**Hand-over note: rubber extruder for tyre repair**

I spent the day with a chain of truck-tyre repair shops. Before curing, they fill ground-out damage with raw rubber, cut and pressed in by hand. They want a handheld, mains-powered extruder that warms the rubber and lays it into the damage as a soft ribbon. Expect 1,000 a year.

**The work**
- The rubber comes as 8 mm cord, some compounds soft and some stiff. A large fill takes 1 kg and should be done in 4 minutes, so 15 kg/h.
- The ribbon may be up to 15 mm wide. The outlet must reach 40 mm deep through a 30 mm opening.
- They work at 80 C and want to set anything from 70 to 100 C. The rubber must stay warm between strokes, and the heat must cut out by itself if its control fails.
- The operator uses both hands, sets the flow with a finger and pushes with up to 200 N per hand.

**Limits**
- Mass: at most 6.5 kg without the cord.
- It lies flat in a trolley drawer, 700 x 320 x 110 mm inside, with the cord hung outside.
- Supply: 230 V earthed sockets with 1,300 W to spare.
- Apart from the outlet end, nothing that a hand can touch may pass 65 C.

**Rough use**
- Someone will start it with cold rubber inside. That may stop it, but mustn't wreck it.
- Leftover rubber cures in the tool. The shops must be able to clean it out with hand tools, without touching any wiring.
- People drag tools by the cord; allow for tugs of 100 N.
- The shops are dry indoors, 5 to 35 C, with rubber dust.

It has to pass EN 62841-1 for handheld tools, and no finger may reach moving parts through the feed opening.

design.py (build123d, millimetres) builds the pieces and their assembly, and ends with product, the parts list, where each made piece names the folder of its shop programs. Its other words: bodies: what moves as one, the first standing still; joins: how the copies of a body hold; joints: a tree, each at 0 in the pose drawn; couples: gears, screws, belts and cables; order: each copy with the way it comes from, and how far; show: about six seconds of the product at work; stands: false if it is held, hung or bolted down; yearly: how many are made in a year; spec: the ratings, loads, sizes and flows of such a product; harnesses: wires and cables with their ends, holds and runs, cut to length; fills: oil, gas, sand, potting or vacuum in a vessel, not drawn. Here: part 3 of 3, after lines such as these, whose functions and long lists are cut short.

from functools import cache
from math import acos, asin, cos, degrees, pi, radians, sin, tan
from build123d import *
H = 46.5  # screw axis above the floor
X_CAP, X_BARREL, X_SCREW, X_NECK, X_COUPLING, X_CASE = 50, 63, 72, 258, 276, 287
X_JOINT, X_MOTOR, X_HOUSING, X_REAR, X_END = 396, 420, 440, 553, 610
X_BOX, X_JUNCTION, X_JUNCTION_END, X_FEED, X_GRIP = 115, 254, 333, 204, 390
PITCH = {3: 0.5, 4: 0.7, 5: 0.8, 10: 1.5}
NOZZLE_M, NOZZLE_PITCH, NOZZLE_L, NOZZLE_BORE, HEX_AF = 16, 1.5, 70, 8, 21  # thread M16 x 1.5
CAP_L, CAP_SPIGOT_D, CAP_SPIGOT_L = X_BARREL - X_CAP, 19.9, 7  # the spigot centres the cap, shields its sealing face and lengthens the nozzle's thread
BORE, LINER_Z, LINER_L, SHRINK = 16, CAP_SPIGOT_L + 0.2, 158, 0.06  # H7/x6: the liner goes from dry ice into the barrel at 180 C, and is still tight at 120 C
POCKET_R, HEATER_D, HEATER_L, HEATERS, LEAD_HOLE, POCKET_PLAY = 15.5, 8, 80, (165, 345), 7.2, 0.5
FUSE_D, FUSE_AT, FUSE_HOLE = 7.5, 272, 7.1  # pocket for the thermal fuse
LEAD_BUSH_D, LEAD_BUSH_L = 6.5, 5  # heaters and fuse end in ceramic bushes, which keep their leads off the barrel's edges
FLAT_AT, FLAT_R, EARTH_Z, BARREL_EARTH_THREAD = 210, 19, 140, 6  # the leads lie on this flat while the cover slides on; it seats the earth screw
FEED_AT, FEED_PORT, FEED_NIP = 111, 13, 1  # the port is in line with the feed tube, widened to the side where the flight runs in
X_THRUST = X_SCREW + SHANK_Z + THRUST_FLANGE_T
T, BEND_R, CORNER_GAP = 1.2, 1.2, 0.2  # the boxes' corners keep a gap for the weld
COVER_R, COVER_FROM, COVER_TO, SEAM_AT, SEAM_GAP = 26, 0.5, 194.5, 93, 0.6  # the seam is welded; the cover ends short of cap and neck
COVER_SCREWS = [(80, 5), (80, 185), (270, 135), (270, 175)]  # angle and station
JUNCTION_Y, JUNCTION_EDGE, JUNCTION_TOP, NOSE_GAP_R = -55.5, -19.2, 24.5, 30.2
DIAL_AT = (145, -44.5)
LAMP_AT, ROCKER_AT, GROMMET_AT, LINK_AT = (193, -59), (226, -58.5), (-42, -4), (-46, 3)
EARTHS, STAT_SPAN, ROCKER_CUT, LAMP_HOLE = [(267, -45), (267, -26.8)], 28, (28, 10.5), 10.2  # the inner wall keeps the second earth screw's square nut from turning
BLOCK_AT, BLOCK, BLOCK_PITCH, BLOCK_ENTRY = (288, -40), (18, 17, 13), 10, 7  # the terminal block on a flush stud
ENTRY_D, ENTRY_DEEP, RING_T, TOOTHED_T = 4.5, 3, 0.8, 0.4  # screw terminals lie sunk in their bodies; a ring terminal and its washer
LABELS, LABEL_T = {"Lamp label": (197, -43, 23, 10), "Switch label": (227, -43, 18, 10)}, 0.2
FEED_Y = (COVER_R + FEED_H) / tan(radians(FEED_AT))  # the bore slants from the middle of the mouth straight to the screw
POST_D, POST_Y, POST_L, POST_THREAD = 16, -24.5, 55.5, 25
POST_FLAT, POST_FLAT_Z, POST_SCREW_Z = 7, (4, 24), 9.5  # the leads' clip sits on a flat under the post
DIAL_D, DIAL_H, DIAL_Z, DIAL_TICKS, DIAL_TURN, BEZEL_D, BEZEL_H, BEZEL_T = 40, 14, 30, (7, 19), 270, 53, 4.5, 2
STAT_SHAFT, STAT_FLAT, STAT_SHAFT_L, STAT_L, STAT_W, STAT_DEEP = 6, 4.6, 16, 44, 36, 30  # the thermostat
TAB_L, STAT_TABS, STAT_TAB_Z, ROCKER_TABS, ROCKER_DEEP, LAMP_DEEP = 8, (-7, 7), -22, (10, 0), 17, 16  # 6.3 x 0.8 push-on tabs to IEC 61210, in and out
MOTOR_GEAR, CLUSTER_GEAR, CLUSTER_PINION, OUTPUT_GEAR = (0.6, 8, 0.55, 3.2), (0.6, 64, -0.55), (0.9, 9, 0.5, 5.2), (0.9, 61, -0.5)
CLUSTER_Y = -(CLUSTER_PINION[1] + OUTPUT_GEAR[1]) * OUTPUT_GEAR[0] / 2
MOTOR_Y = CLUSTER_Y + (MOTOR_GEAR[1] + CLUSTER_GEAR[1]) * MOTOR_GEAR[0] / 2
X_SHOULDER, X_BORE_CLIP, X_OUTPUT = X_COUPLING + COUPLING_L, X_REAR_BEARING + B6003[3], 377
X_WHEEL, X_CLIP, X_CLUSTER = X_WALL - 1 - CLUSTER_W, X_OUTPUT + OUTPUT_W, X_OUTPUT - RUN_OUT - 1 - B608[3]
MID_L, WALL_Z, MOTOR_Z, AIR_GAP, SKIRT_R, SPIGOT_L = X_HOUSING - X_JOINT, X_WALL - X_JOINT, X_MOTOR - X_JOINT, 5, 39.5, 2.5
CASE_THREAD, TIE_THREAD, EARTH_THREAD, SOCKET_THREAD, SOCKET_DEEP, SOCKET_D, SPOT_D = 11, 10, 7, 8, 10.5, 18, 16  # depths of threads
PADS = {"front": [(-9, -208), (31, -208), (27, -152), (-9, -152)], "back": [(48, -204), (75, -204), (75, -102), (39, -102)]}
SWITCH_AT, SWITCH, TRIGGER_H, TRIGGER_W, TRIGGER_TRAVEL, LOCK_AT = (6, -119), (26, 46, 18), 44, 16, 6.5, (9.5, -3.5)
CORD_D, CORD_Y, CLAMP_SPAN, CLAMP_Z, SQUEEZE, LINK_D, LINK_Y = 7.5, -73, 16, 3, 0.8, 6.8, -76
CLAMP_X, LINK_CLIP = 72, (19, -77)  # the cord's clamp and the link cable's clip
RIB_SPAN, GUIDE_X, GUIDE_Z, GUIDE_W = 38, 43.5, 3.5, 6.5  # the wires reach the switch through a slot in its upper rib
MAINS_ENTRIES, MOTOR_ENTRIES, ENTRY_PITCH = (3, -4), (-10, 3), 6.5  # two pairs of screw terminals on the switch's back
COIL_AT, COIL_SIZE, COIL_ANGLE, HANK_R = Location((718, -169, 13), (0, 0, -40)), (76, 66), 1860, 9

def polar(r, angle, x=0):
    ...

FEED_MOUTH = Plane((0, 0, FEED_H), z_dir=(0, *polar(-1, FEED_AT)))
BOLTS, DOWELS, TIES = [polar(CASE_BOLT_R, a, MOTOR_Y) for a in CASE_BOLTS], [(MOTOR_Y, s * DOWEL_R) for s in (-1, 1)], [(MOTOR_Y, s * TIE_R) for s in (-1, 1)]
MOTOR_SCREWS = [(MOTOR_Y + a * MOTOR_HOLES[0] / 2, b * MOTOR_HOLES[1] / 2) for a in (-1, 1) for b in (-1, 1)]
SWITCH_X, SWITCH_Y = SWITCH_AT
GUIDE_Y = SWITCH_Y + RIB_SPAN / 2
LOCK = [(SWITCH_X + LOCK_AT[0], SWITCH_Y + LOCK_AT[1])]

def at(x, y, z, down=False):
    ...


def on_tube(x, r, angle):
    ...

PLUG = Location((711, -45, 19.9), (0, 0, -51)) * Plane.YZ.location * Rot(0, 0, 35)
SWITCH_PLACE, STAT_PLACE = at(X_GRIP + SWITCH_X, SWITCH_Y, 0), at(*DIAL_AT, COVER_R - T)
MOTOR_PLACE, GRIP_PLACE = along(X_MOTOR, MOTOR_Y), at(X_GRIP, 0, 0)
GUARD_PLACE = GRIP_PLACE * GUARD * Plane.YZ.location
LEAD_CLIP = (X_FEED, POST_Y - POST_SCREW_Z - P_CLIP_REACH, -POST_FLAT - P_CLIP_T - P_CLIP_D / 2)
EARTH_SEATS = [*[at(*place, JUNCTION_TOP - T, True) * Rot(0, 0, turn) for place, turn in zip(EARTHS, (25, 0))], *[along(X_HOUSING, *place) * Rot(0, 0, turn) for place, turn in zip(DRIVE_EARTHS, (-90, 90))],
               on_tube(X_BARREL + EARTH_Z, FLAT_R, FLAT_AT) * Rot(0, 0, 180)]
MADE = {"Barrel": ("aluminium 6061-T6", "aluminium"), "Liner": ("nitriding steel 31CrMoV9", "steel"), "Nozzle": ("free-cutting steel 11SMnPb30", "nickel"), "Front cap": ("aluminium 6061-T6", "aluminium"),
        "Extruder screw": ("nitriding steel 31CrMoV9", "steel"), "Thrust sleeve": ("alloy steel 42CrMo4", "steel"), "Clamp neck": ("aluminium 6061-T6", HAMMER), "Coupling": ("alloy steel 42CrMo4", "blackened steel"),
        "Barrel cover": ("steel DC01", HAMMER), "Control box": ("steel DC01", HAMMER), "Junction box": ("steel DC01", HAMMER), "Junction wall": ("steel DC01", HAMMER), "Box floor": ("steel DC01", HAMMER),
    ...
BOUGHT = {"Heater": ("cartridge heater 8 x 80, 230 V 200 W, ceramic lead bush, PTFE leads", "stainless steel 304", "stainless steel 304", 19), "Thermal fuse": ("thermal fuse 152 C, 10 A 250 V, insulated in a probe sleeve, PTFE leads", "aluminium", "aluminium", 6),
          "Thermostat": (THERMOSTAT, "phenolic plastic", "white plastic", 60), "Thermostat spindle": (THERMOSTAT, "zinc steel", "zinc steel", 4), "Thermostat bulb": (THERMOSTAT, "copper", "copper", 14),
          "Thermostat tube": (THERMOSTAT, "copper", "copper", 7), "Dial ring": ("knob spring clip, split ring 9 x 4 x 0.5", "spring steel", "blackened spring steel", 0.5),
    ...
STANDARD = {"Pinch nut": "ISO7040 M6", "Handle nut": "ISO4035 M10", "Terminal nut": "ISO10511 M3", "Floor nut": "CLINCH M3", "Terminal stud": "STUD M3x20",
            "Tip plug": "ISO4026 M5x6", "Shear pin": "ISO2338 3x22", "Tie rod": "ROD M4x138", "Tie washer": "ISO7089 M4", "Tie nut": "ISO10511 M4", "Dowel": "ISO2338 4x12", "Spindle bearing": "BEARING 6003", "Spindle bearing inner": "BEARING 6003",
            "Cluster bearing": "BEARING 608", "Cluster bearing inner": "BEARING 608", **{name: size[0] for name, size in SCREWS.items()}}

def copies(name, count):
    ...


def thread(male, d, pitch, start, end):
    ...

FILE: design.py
PIECES = {**{name: {"folder": name.lower().replace(" ", "_"), "material": m, "finish": f} for name, (m, f) in MADE.items()},
          **{name: dict(zip(("bought", "material", "finish", "grams"), row)) for name, row in BOUGHT.items()}, **{name: {"bought": size} for name, size in STANDARD.items()}}
for name, threads in {"Nozzle": [thread(True, NOZZLE_M, NOZZLE_PITCH, (0, 0, NOZZLE_L), (0, 0, X_CAP + 3))], "Front cap": [thread(False, NOZZLE_M, NOZZLE_PITCH, (0, 0, 0), (0, 0, CAP_L + CAP_SPIGOT_L))],
                      "Earth nut": [thread(False, 3, PITCH[3], (0, 0, 0), (0, 0, 1.8))],
                      "Handle post": [thread(False, 10, PITCH[10], (0, 0, POST_L), (0, 0, POST_L - POST_THREAD)), thread(False, 4, PITCH[4], (0, -POST_FLAT, POST_SCREW_Z), (0, -4, POST_SCREW_Z))],
                      "Bearing housing": [thread(False, 4, PITCH[4], (x, y, MID_L - AIR_GAP), (x, y, MID_L - AIR_GAP - TIE_THREAD)) for x, y in TIES],
                      "Motor": [thread(False, 4, PITCH[4], (x - MOTOR_Y, y, 0), (x - MOTOR_Y, y, 10)) for x, y in MOTOR_SCREWS],
                      "Thermostat": [thread(False, 4, PITCH[4], (s * STAT_SPAN / 2, 0, 0), (s * STAT_SPAN / 2, 0, -7)) for s in (-1, 1)]}.items():
    PIECES[name]["threads"] = threads
for name in ("Grease plug", "Case screw", "Saddle screw", "Pinch bolt"):
    PIECES[name]["finish"] = "zinc steel"
PIECES["Cover screw"]["finish"] = "stainless steel 304"  # passes little heat
for name in ("Bore circlip", "Shaft circlip", "Dial ring", "Thermostat tube"):
    PIECES[name]["flexible"] = True
FRONT, BACK, NEAR, FAR, ABOVE, BELOW = [-1, 0, 0], [1, 0, 0], [0, -1, 0], [0, 1, 0], [0, 0, 1], [0, 0, -1]


# ---------------------------------------------------------------- wiring
def spot(x, y, z):
    """A point whose height counts from the screw's axis."""
    return [x, y, H + z]


def point(place, *local):
    return list((place * Pos(*local)).position)


def run(*via, **more):
    return {"via": [spot(*step) if isinstance(step, tuple) else step for step in via], **more}


def stay(place, way, **more):
    return {"at": spot(*place), "along": way, **more}


def terminal(copy, by, where, out, row, **more):
    return {"on": copy, "by": by, "at": where, "out": out, "row": row, **more}


def earth_ring(k, copy):
    seat = Plane(EARTH_SEATS[k - 1])
    return terminal(copy, "ring M3", list(seat.origin), list(seat.x_dir), list(seat.z_dir), after=f"Earth screw-{k}")


def pocket_leads(copy, angle):
    return terminal(copy, "lead", spot(X_BARREL + POCKET_PLAY + HEATER_L + LEAD_BUSH_L, *polar(POCKET_R, angle)), BACK, [0, *polar(1, angle)], pitch=2.5)


def switch_entries(y, z):
    return terminal("Trigger switch-1", "ferrule", point(SWITCH_PLACE, SWITCH[0] - ENTRY_DEEP, y, z), BACK, NEAR, pitch=ENTRY_PITCH, amps=6, mm2=2.5)


def block_entries(way, **more):
    where = spot(BLOCK_AT[0] + way[0] * (BLOCK[0] / 2 - ENTRY_DEEP), BLOCK_AT[1], JUNCTION_TOP - T - BLOCK_ENTRY)
    return terminal("Terminal block-1", "ferrule", where, way, FAR, pitch=BLOCK_PITCH, mm2=2.5, **more)


def stat_tab(k, **more):
    return terminal("Thermostat-1", "spade 6.3", point(STAT_PLACE, STAT_L / 2 + TAB_L - 1.5, STAT_TABS[k], STAT_TAB_Z), BACK, FAR, **more)


def rocker_tab(k):
    return terminal("Rocker switch-1", "spade 6.3", spot(ROCKER_AT[0] + ROCKER_TABS[k], ROCKER_AT[1], COVER_R - ROCKER_DEEP - TAB_L + 1.5), BELOW, FAR)


def cores(amps):
    return [["L", "1", "1", "brown", amps], ["N", "2", "2", "blue", amps], ["PE", "3", "3", "green-yellow", 0]]


def stripped(jacket, entries, ring, amps):
    """The cores behind a jacket's end: live and neutral to a pair of screw terminals, earth to its ring."""
    return [[net, f"{jacket}.{pin}", f"{ring}.1" if net == "PE" else f"{entries}.{pin}", f"1 mm2 flex {colour}", load] for net, pin, _, colour, load in cores(amps)]


MOTOR_A, HEATER_A, LAMP_A = 4, 0.9, 0.002  # at 230 V
HEAT_A = 2 * HEATER_A
MAINS_A = MOTOR_A + HEAT_A
CORD_Z = CLAMP_Z + (0.5 - SQUEEZE) * CORD_D  # the cord on its bed
COIL = [point(COIL_AT, (COIL_SIZE[0] + out) * cos(radians(a)), (COIL_SIZE[1] + out) * sin(radians(a)), up)
        for a in range(0, COIL_ANGLE + 1, 15) for out, up in [polar(HANK_R, -45 - a / 7)]]
# Cord and link share the switch's inlet in twin ferrules, 2 x 1 mm2, so the heat stays on with the trigger released
# Each earth core has a screw of its own and is the longest of its cable, so it lets go last; the motor's leads come sleeved
DRIVE_WIRING = {
    "name": "Drive", "after": "Bend guard-1",
    "ends": {"plug": {"on": "Plug contacts-1", "drawn": "Plug-1", "by": "ferrule", "at": point(PLUG, 0, 0, 72), "out": list(Plane(PLUG).z_dir), "after": "Plug-1", "fitted_in_place": True, "amps": 16},
             "cord": stay((441, -78, 0), [-2, -1, -0.1], by="strip"), "link": stay((428, -81, 0), [2.4, -1, 0], by="strip"), "link end": stay((314, -44, 8), [-1, 0.25, 0.6], by="strip"),
             "switch in": switch_entries(*MAINS_ENTRIES), "switch out": switch_entries(*MOTOR_ENTRIES), "block in": block_entries(BACK, after="Pinch nut-1"),
             "motor": terminal("Motor-1", "lead", point(MOTOR_PLACE, -32, 0, 75), [-1, -1, 0], ABOVE, pitch=2.5),
             "cord earth": earth_ring(3, "Bearing housing-1"), "link earth": earth_ring(4, "Bearing housing-1"), "box earth": earth_ring(1, "Junction box-1")},
    "holds": {"clamp": stay((X_GRIP + CLAMP_X, CORD_Y, CORD_Z), FRONT, by="Cord clamp-1"), "guide": stay((X_GRIP + GUIDE_X, GUIDE_Y, -GUIDE_Z), NEAR, by="Right grip-1"),
              "clip": stay((X_GRIP + LINK_CLIP[0], LINK_CLIP[1], 0), FRONT, by="P clip-2"), "bush": stay((X_JUNCTION_END, *LINK_AT), FRONT, by="Cable bush-1", after="Cable bush-1")},
    "runs": [run("clamp", 2620, *[point(GUARD_PLACE, 0, 0, z) for z in (-14, 10, 40)], (548, -95, -6), (589, -138, -31), (620, -178, -42), (654, -216, -42.5), (700, -243, -42.5), (745, -243, -42), *COIL, "plug", dressed=True),
             run("clamp", 22, "cord"),
             run("cord", 26, "guide"),
             run("cord", 72, (434, -82, -3), (436, -88, -12), (445, -80, -20), (450, -70, -23), (446, -62, -23.5), "cord earth"),
             run("guide", 23, "switch in"),
             run("guide", 37, (433, -112, 0), (433, -122, 3), "switch out"),
             run("motor", 106, (482, -50.4, 4), (470, -50.5, 3), (458, -50.5, 1), (449, -58, 4), (446, -72, 7), (439, -86, 6), "guide", cover="sleeve"),
             run("guide", 22, "link"),
             run("link", 60, (435, -85, 3), (442, -87, 12), (445, -80, 19), (444, -68, 23), "link earth"),
             run("link", 19.5, "clip", 90, (392, LINK_Y, 0), (365, -61, 1), "bush", 20, "link end"),
             run("link end", 18.5, "block in"),
             run("link end", 63, (305, -48, 9), (294, -51.5, 1), (286, -51.5, 12), "box earth")],
    "cables": [{"kind": "3x1 white rubber mains cord H05RR-F", "d": CORD_D, "from": "plug", "to": "cord", "cores": cores(MAINS_A)},
               {"kind": "3x1 dark grey rubber cable H05RN-F", "d": LINK_D, "from": "link", "to": "link end", "cores": cores(HEAT_A)}],
    "wires": [*stripped("cord", "switch in", "cord earth", MAINS_A), *stripped("link", "switch in", "link earth", HEAT_A), *stripped("link end", "block in", "box earth", HEAT_A),
              *[[f"M{pin}", f"switch out.{pin}", f"motor.{pin}", "0.75 mm2 silicone black", MOTOR_A] for pin in (1, 2)]]}
# Live runs through rocker, thermostat and fuse to heaters and lamp; their bare leads are threaded first, and crimped in the control box
# Under the cover all is heat-proof: PTFE wire, a silicone glass sleeve, glass tape and a bare nickel-plated ring
HEAD_WIRING = {
    "name": "Head", "after": "Thermostat tube-1",
    "ends": {"heater 1": pocket_leads("Heater-1", HEATERS[0]), "heater 2": pocket_leads("Heater-2", HEATERS[1]), "fuse": pocket_leads("Thermal fuse-1", FUSE_AT),
             "block out": block_entries(FRONT), "rocker in": rocker_tab(0), "rocker out": rocker_tab(1), "stat in": stat_tab(0), "stat out": stat_tab(1, fitted_in_place=True),
             "lamp": terminal("Lamp-1", "lead", spot(*LAMP_AT, COVER_R - LAMP_DEEP), BELOW, FAR, pitch=3),
             "live splice": stay((230, -36, -15), [1, 0.4, -0.15], by="splice", fitted_in_place=True), "neutral splice": stay((228, -44, -8), [1, 0.05, 0.2], by="splice", fitted_in_place=True),
             "barrel earth": earth_ring(5, "Barrel-1"), "bond": earth_ring(2, "Junction box-1")},
    "holds": {"window": stay((167, -25, -16), NEAR), "clip": stay(LEAD_CLIP, BACK, by="P clip-1"), "grommet": stay((X_JUNCTION, *GROMMET_AT), BACK)},
    "runs": [run("heater 1", 34, (157, -15.5, 3.5), (164, -17, -4), "window"),
             run("heater 2", 64, (157, 15.5, -4.5), (165, 12, -13), (168, 0, -19), "window"),
             run("fuse", 39, (157, 0, -16), (165, -8, -16), "window"),
             run("barrel earth", 32, (178, -15, -11), "window"),
             run("window", 47, (173, -33, -17), (185, -34, -13), (191, -36, -5), "stat out"),
             run("window", 51, (171, -37, -16), (182, -44, -13), "clip", cover="sleeve"),
             run("clip", 28, (194, -48, -8), (191, -51, -1), "stat in"),
             run("clip", 55, (190, -49, -14), (186, -57, -12), (191, -60, -2), "lamp"),
             run("clip", 35, (215, -48, -15), (222, -55, -18), "rocker out"),
             run("clip", 29, "live splice"),
             run("clip", 26, "neutral splice", 28, "grommet", 34, (266, -41, 5), "block out"),
             run("grommet", 39, (245, -45, -9), (242, -51, -17), (237, -57, -16), "rocker in"),
             run("grommet", 63, (274, -38, -3), (283, -32, 6), (284, -28.5, 16), "bond")],
    "wires": [["L", "block out.1", "rocker in.1", "0.75 mm2 silicone brown", HEAT_A], ["L ON", "rocker out.1", "stat in.1", "0.75 mm2 silicone black", HEAT_A],
              ["L STAT", "stat out.1", "fuse.1", "0.75 mm2 PTFE red", HEAT_A], ["L HEAT", "fuse.2", "live splice.1", "0.75 mm2 PTFE red", HEAT_A],
              *[[net, f"{load}.{pin}", f"{splice}.1", wire, amps] for net, pin, splice in (("L HEAT", 1, "live splice"), ("N", 2, "neutral splice"))
                for load, wire, amps in (("heater 1", "0.75 mm2 PTFE white", HEATER_A), ("heater 2", "0.75 mm2 PTFE white", HEATER_A), ("lamp", "0.5 mm2 PTFE grey", LAMP_A))],
              ["N", "neutral splice.1", "block out.2", "0.75 mm2 silicone blue", HEAT_A], ["PE", "bond.1", "barrel earth.1", "1 mm2 PTFE green-yellow"]]}
HARNESSES = [DRIVE_WIRING, HEAD_WIRING]


# ---------------------------------------------------------------- order of assembly
def put(way, travel, *names):
    return {"put": list(names), "from": way, "travel": travel}


def unit(first, steps, way, travel):
    """Built aside on its first piece, then put in as one."""
    return [{"group": first, "steps": [{"put": [first]}, *steps]}, put(way, travel, "@" + first)]


def pair(name, k):
    return f"{name}-{k}", f"{name} inner-{k}"


def padded(hand, way):
    return unit(f"{hand} grip-1", [put(way, 40, f"{hand} front pad-1", f"{hand} back pad-1")], way, 100)


def led(path, *names):
    return [{"put": [name], "path": path} for name in names]


def earthed(k, way):
    return [put(way, 20, f"{name}-{k}") for name in ("Toothed washer", "Earth screw")]


def box_earthed(k):
    return [*led([[0, -37 - EARTHS[k - 1][1], 0], [0, 0, -60]], f"Toothed washer-{k}", f"Earth nut-{k}"), put(ABOVE, 50, f"Earth screw-{k}")]


def outward(angle):
    return [0, *polar(1, angle)]


ONTO_EAR = [[0, 0, 5], [0, 70, 0]]
BOXES = [put(NEAR, 70, "Handle post-1"), *unit("Control box-1", led(ONTO_EAR, *copies("Floor nut", 2)), NEAR, 80), put(ABOVE, 40, "Feed tube-1"),
         *unit("Junction box-1", [*led(ONTO_EAR, "Floor nut-3"), put(ABOVE, 30, "Terminal stud-1"), put(FRONT, 90, "Junction wall-1")], BACK, 90),
         {"put": ["Thermostat-1", "Thermostat spindle-1"], "path": [[0, 0, -16.6], [19, 0, 0], [0, 0, -60]]}, *led([[0, *polar(5, 220)], [0, 0, -40]], "Edge trim-1"),
         put(ABOVE, 30, "Bezel-1"), put(ABOVE, 30, *copies("Thermostat screw", 2)), *unit("Dial-1", [put(BELOW, 20, "Dial ring-1")], ABOVE, 30),
         put(ABOVE, 50, "Rocker switch-1", "Rocker-1"), put(ABOVE, 50, "Lamp-1", "Lamp label-1", "Switch label-1"), put(BACK, 30, "Grommet-1"),
         put(BELOW, 70, "Terminal block-1"), put(BELOW, 70, "Terminal nut-1")]
# Thermostat, tube and bulb are one: the bulb is led through the window and out of the cover's front end into the barrel, and the tube is coiled up as the cover slides on from behind
HEAD = [put(FRONT, 170, "Liner-1"), put(BACK, 50, "Screw bush-1"), put(FRONT, 100, *copies("Heater", 2), "Thermostat bulb-1", "Thermal fuse-1"), {"put": ["Blanket-1"], "in_place": "wound"},
        *earthed(5, outward(FLAT_AT)), *[put(outward(angle), 20, name) for name, (angle, _) in zip(copies("Cover spacer", 4), COVER_SCREWS)],
        *unit("Barrel cover-1", BOXES, BACK, 210), {"put": ["Thermostat tube-1"], "in_place": "threaded"}, *box_earthed(2), put(BELOW, 30, "P clip-1"), put(BELOW, 30, "Clip screw-1"),
        *[put(outward(angle), 20, name) for name, (angle, _) in zip(copies("Cover screw", 4), COVER_SCREWS)],
        *unit("Thrust sleeve-1", [put(BACK, 30, "Thrust washer-1", "Thrust bearing-1")], BACK, 100), put(BACK, 90, "Clamp neck-1"), put(ABOVE, 20, "Grease plug-1"), put(BACK, 80, *copies("Neck screw", 3))]

ORDER = [{"put": ["Gear case-1"]},
         *unit("Spindle-1", [put(FRONT, 50, *pair("Spindle bearing", 1)), put(BACK, 50, *pair("Spindle bearing", 2)), put(FAR, 20, "Output key-1")], BACK, 100), put(BACK, 40, "Bore circlip-1"),
         *unit("Cluster shaft-1", [put(FAR, 20, "Cluster key-1"), put(BACK, 30, "Cluster wheel-1"), put(BACK, 20, *pair("Cluster bearing", 2)), put(FRONT, 20, *pair("Cluster bearing", 1)),
                                   put(FAR, 40, "Output gear-1")], BACK, 40), put(BACK, 30, "Shaft circlip-1"), put(BACK, 40, *copies("Dowel", 2)),
         *unit("Bearing housing-1", [put(BACK, 60, "Motor-1", "Motor rotor-1"), put(FRONT, 40, *copies("Motor screw", 4))], BACK, 40), put(FRONT, 130, *copies("Case screw", 4)),
         *earthed(3, BACK), *earthed(4, BACK), put(BACK, 150, *copies("Tie rod", 2)), put(BACK, 130, "Motor housing-1"),
         put(BACK, 30, *copies("Tie washer", 2)), put(BACK, 30, *copies("Tie nut", 2)), put(BACK, 40, "Rear cover-1"), put(BACK, 70, *copies("Rear screw", 2)),
         *padded("Right", BELOW), *led([[19, 0, 0], [0, -13, 0], [0, 0, 60]], "P clip-2"), put(ABOVE, 80, "Trigger switch-1", "Trigger-1", "Lock button-1"), put(ABOVE, 80, "Bend guard-1"),
         put(ABOVE, 80, "Cord clamp-1"), put(ABOVE, 80, *copies("Cord screw", 2), "Link screw-1"),
         *padded("Left", ABOVE), put(BELOW, 50, "Saddle screw-1", "Saddle screw-2", *copies("Grip screw", 2)), put(ABOVE, 50, "Saddle screw-3", "Saddle screw-4"),
         put(FRONT, 60, "Coupling-1"), put(ABOVE, 50, "Shear pin-1"),
         *unit("Barrel-1", HEAD, FRONT, 80), put(ABOVE, 60, "Pinch bolt-1"), put(BELOW, 30, "Pinch nut-1"), *box_earthed(1), *led([[12, 0, 0], [0, -40, 0]], "Cable bush-1"),
         put(BELOW, 20, "Box floor-1"), put(BELOW, 20, *copies("Floor screw", 3)),
         *unit("Extruder screw-1", [put(FRONT, 20, "Tip plug-1")], FRONT, 240), put(FRONT, 30, "Front cap-1"), put(FRONT, 30, *copies("Cap bolt", 4)), put(FRONT, 30, "Nozzle-1"),
         *unit("Side handle-1", [put(NEAR, 140, "Handle sleeve-1"), put(NEAR, 170, "Handle stud-1"), put(FAR, 30, "Handle nut-1")], NEAR, 40), put(ABOVE, 60, "Plug-1", "Plug contacts-1")]
# The welds are TIG fillets from outside: the post's before the control box goes over it, the feed tube's round its foot, on top of box and cover
JOINS = {"weld": [("Handle post", "Barrel cover"), ("Control box", "Barrel cover"), ("Handle post", "Control box"), ("Feed tube", "Control box"), ("Feed tube", "Barrel cover"),
                  ("Junction wall", "Junction box"), ("Junction box", "Control box")],
         # the dial's light press only starts it on its spindle; the spring clip holds it
         "press": [("Liner", "Barrel"), ("Screw bush", "Barrel"), ("Thrust washer", "Thrust sleeve"), ("Shear pin", "Coupling"), ("Shear pin", "Spindle"), ("Cluster wheel", "Cluster shaft"), ("Dial", "Thermostat spindle"),
                   ("Floor nut", "Control box"), ("Floor nut-2", "Control box"), ("Floor nut-3", "Junction box"), ("Terminal stud", "Junction box"),
                   *[(f"{name}-{k}", seat) for k in (1, 2) for name, seat in (("Dowel", "Gear case"), ("Spindle bearing inner", "Spindle"), ("Cluster bearing inner", "Cluster shaft"))]],
         "overmould": [("Handle sleeve", "Side handle"), *[(f"{hand} {name} pad", f"{hand} grip") for hand in ("Left", "Right") for name in PADS]],
         "snap": [("Rocker switch", "Control box"), ("Lamp", "Control box"), ("Grommet", "Control box"), ("Cable bush", "Junction box"), ("Edge trim", "Barrel cover")],
         "solder": [("Thermostat tube", "Thermostat bulb")],  # brazed by the thermostat's maker
         "glue": [("Blanket", "Barrel"), *[(name, "Control box") for name in LABELS]], "clamp": [("Clamp neck", "Gear case"), ("Dial ring", "Dial")]}


def joint(name, kind, at, axis, **more):
    return {"name": name, "type": kind, "on": "frame", "moves": name, "at": [at[0], at[1], H + at[2]], "axis": axis, **more}


INLET = list((at(X_FEED, FEED_Y, COVER_R) * FEED_MOUTH.location * Pos(0, 0, 3)).position)
RATIO = CLUSTER_GEAR[1] / MOTOR_GEAR[1] * OUTPUT_GEAR[1] / CLUSTER_PINION[1]
product = {
    "name": "Handheld rubber repair extruder", "yearly": 1000, "pieces": PIECES, "stands": False,
    "bodies": {"frame": ["Gear case-1"], "motor": ["Motor rotor-1"], "cluster": ["Cluster shaft-1", "Cluster key-1", "Cluster wheel-1", *copies("Cluster bearing inner", 2)],
               "spindle": ["Spindle-1", *copies("Spindle bearing inner", 2), "Output key-1", "Output gear-1", "Shaft circlip-1", "Coupling-1", "Shear pin-1"],
               "screw": ["Extruder screw-1", "Tip plug-1", "Thrust sleeve-1", "Thrust washer-1"],
               "trigger": ["Trigger-1"], "lock": ["Lock button-1"], "rocker": ["Rocker-1"], "dial": ["Dial-1", "Dial ring-1", "Thermostat spindle-1"]},
    "joins": [[*(name if "-" in name else name + "-1" for name in names), kind] for kind, pairs in JOINS.items() for names in pairs],
    "joints": [joint("motor", "hinge", (X_MOTOR, MOTOR_Y, 0), FRONT), joint("cluster", "hinge", (X_WHEEL, CLUSTER_Y, 0), FRONT), joint("spindle", "hinge", (X_OUTPUT, 0, 0), FRONT),
               joint("screw", "hinge", (X_THRUST, 0, 0), FRONT),
               joint("trigger", "slide", (X_GRIP + SWITCH_X, SWITCH_Y, 0), BACK, range=[0, TRIGGER_TRAVEL]),
               joint("lock", "slide", (X_GRIP + LOCK[0][0], LOCK[0][1], 7), BELOW, range=[0, 2], after={"trigger": TRIGGER_TRAVEL}),
               joint("rocker", "hinge", (*ROCKER_AT, COVER_R), NEAR, range=[0, 20], holds_by=["Rocker-1", "Rocker switch-1"]),
               joint("dial", "hinge", (*DIAL_AT, COVER_R), ABOVE, range=[-DIAL_TURN, 0], holds_by=["Thermostat spindle-1", "Thermostat-1"])],
    "couples": [{"follows": "cluster", "drive": "motor", "ratio": -MOTOR_GEAR[1] / CLUSTER_GEAR[1], "between": ["Cluster wheel-1", "Motor rotor-1"]},
                {"follows": "spindle", "drive": "cluster", "ratio": -CLUSTER_PINION[1] / OUTPUT_GEAR[1], "between": ["Output gear-1", "Cluster shaft-1"]},
                {"follows": "screw", "drive": "spindle", "ratio": 1, "between": ["Extruder screw-1", "Coupling-1"]}],
    "harnesses": HARNESSES, "order": ORDER, "fills": [{"in": "Gear case-1", "of": "lithium gear grease NLGI 1", "litres": 0.05}],
    "show": [{"move": {"rocker": 20}, "seconds": 0.5}, {"move": {"dial": -150}, "seconds": 1}, {"light": True, "seconds": 0.7}, {"move": {"trigger": TRIGGER_TRAVEL}, "seconds": 0.4},
             {"move": {"lock": 2}, "seconds": 0.3}, {"move": {"motor": 720 * RATIO}, "seconds": 3, "steady": True}, {"move": {"lock": 0, "trigger": 0}, "seconds": 0.4}],
    "spec": {"size": [None, 267, 93], "grams": 5900, "volts": 230, "watts": 1300, "hot": {name: 120 for name in copies("Heater", 2)},
             "work": [{"drive": "motor", "by": "motor", "out": "spindle", "travel": 360 / RATIO, "newtons": 16700, "rated": 347}],
             "loads": [{"in": "Barrel-1", "bar": 100}, {"in": "Liner-1", "bar": 100}, {"joint": "spindle", "newton_metres": 18}, *[{"on": "Side handle-1", "newtons": 250, "way": way} for way in (FRONT, BELOW)]],
             "flows": [{"of": "raw rubber", "bar": 100, "in": INLET, "out": [2, 0, H], "bore": 2},  # the bore is the depth of the screw's last turns
                       {"of": "raw rubber", "bar": 0, "in": INLET, "out": list(on_tube(X_FEED, BORE / 2 + 1, FEED_AT).position), "bore": 8}],  # the cord's way to the screw
             "mates": [["Spindle-1", "shaft seat 6003"], ["Gear case-1", "housing seat 6003"], ["Output gear-1", "keyed hub 15"], ["Bearing housing-1", "M10"]]}}
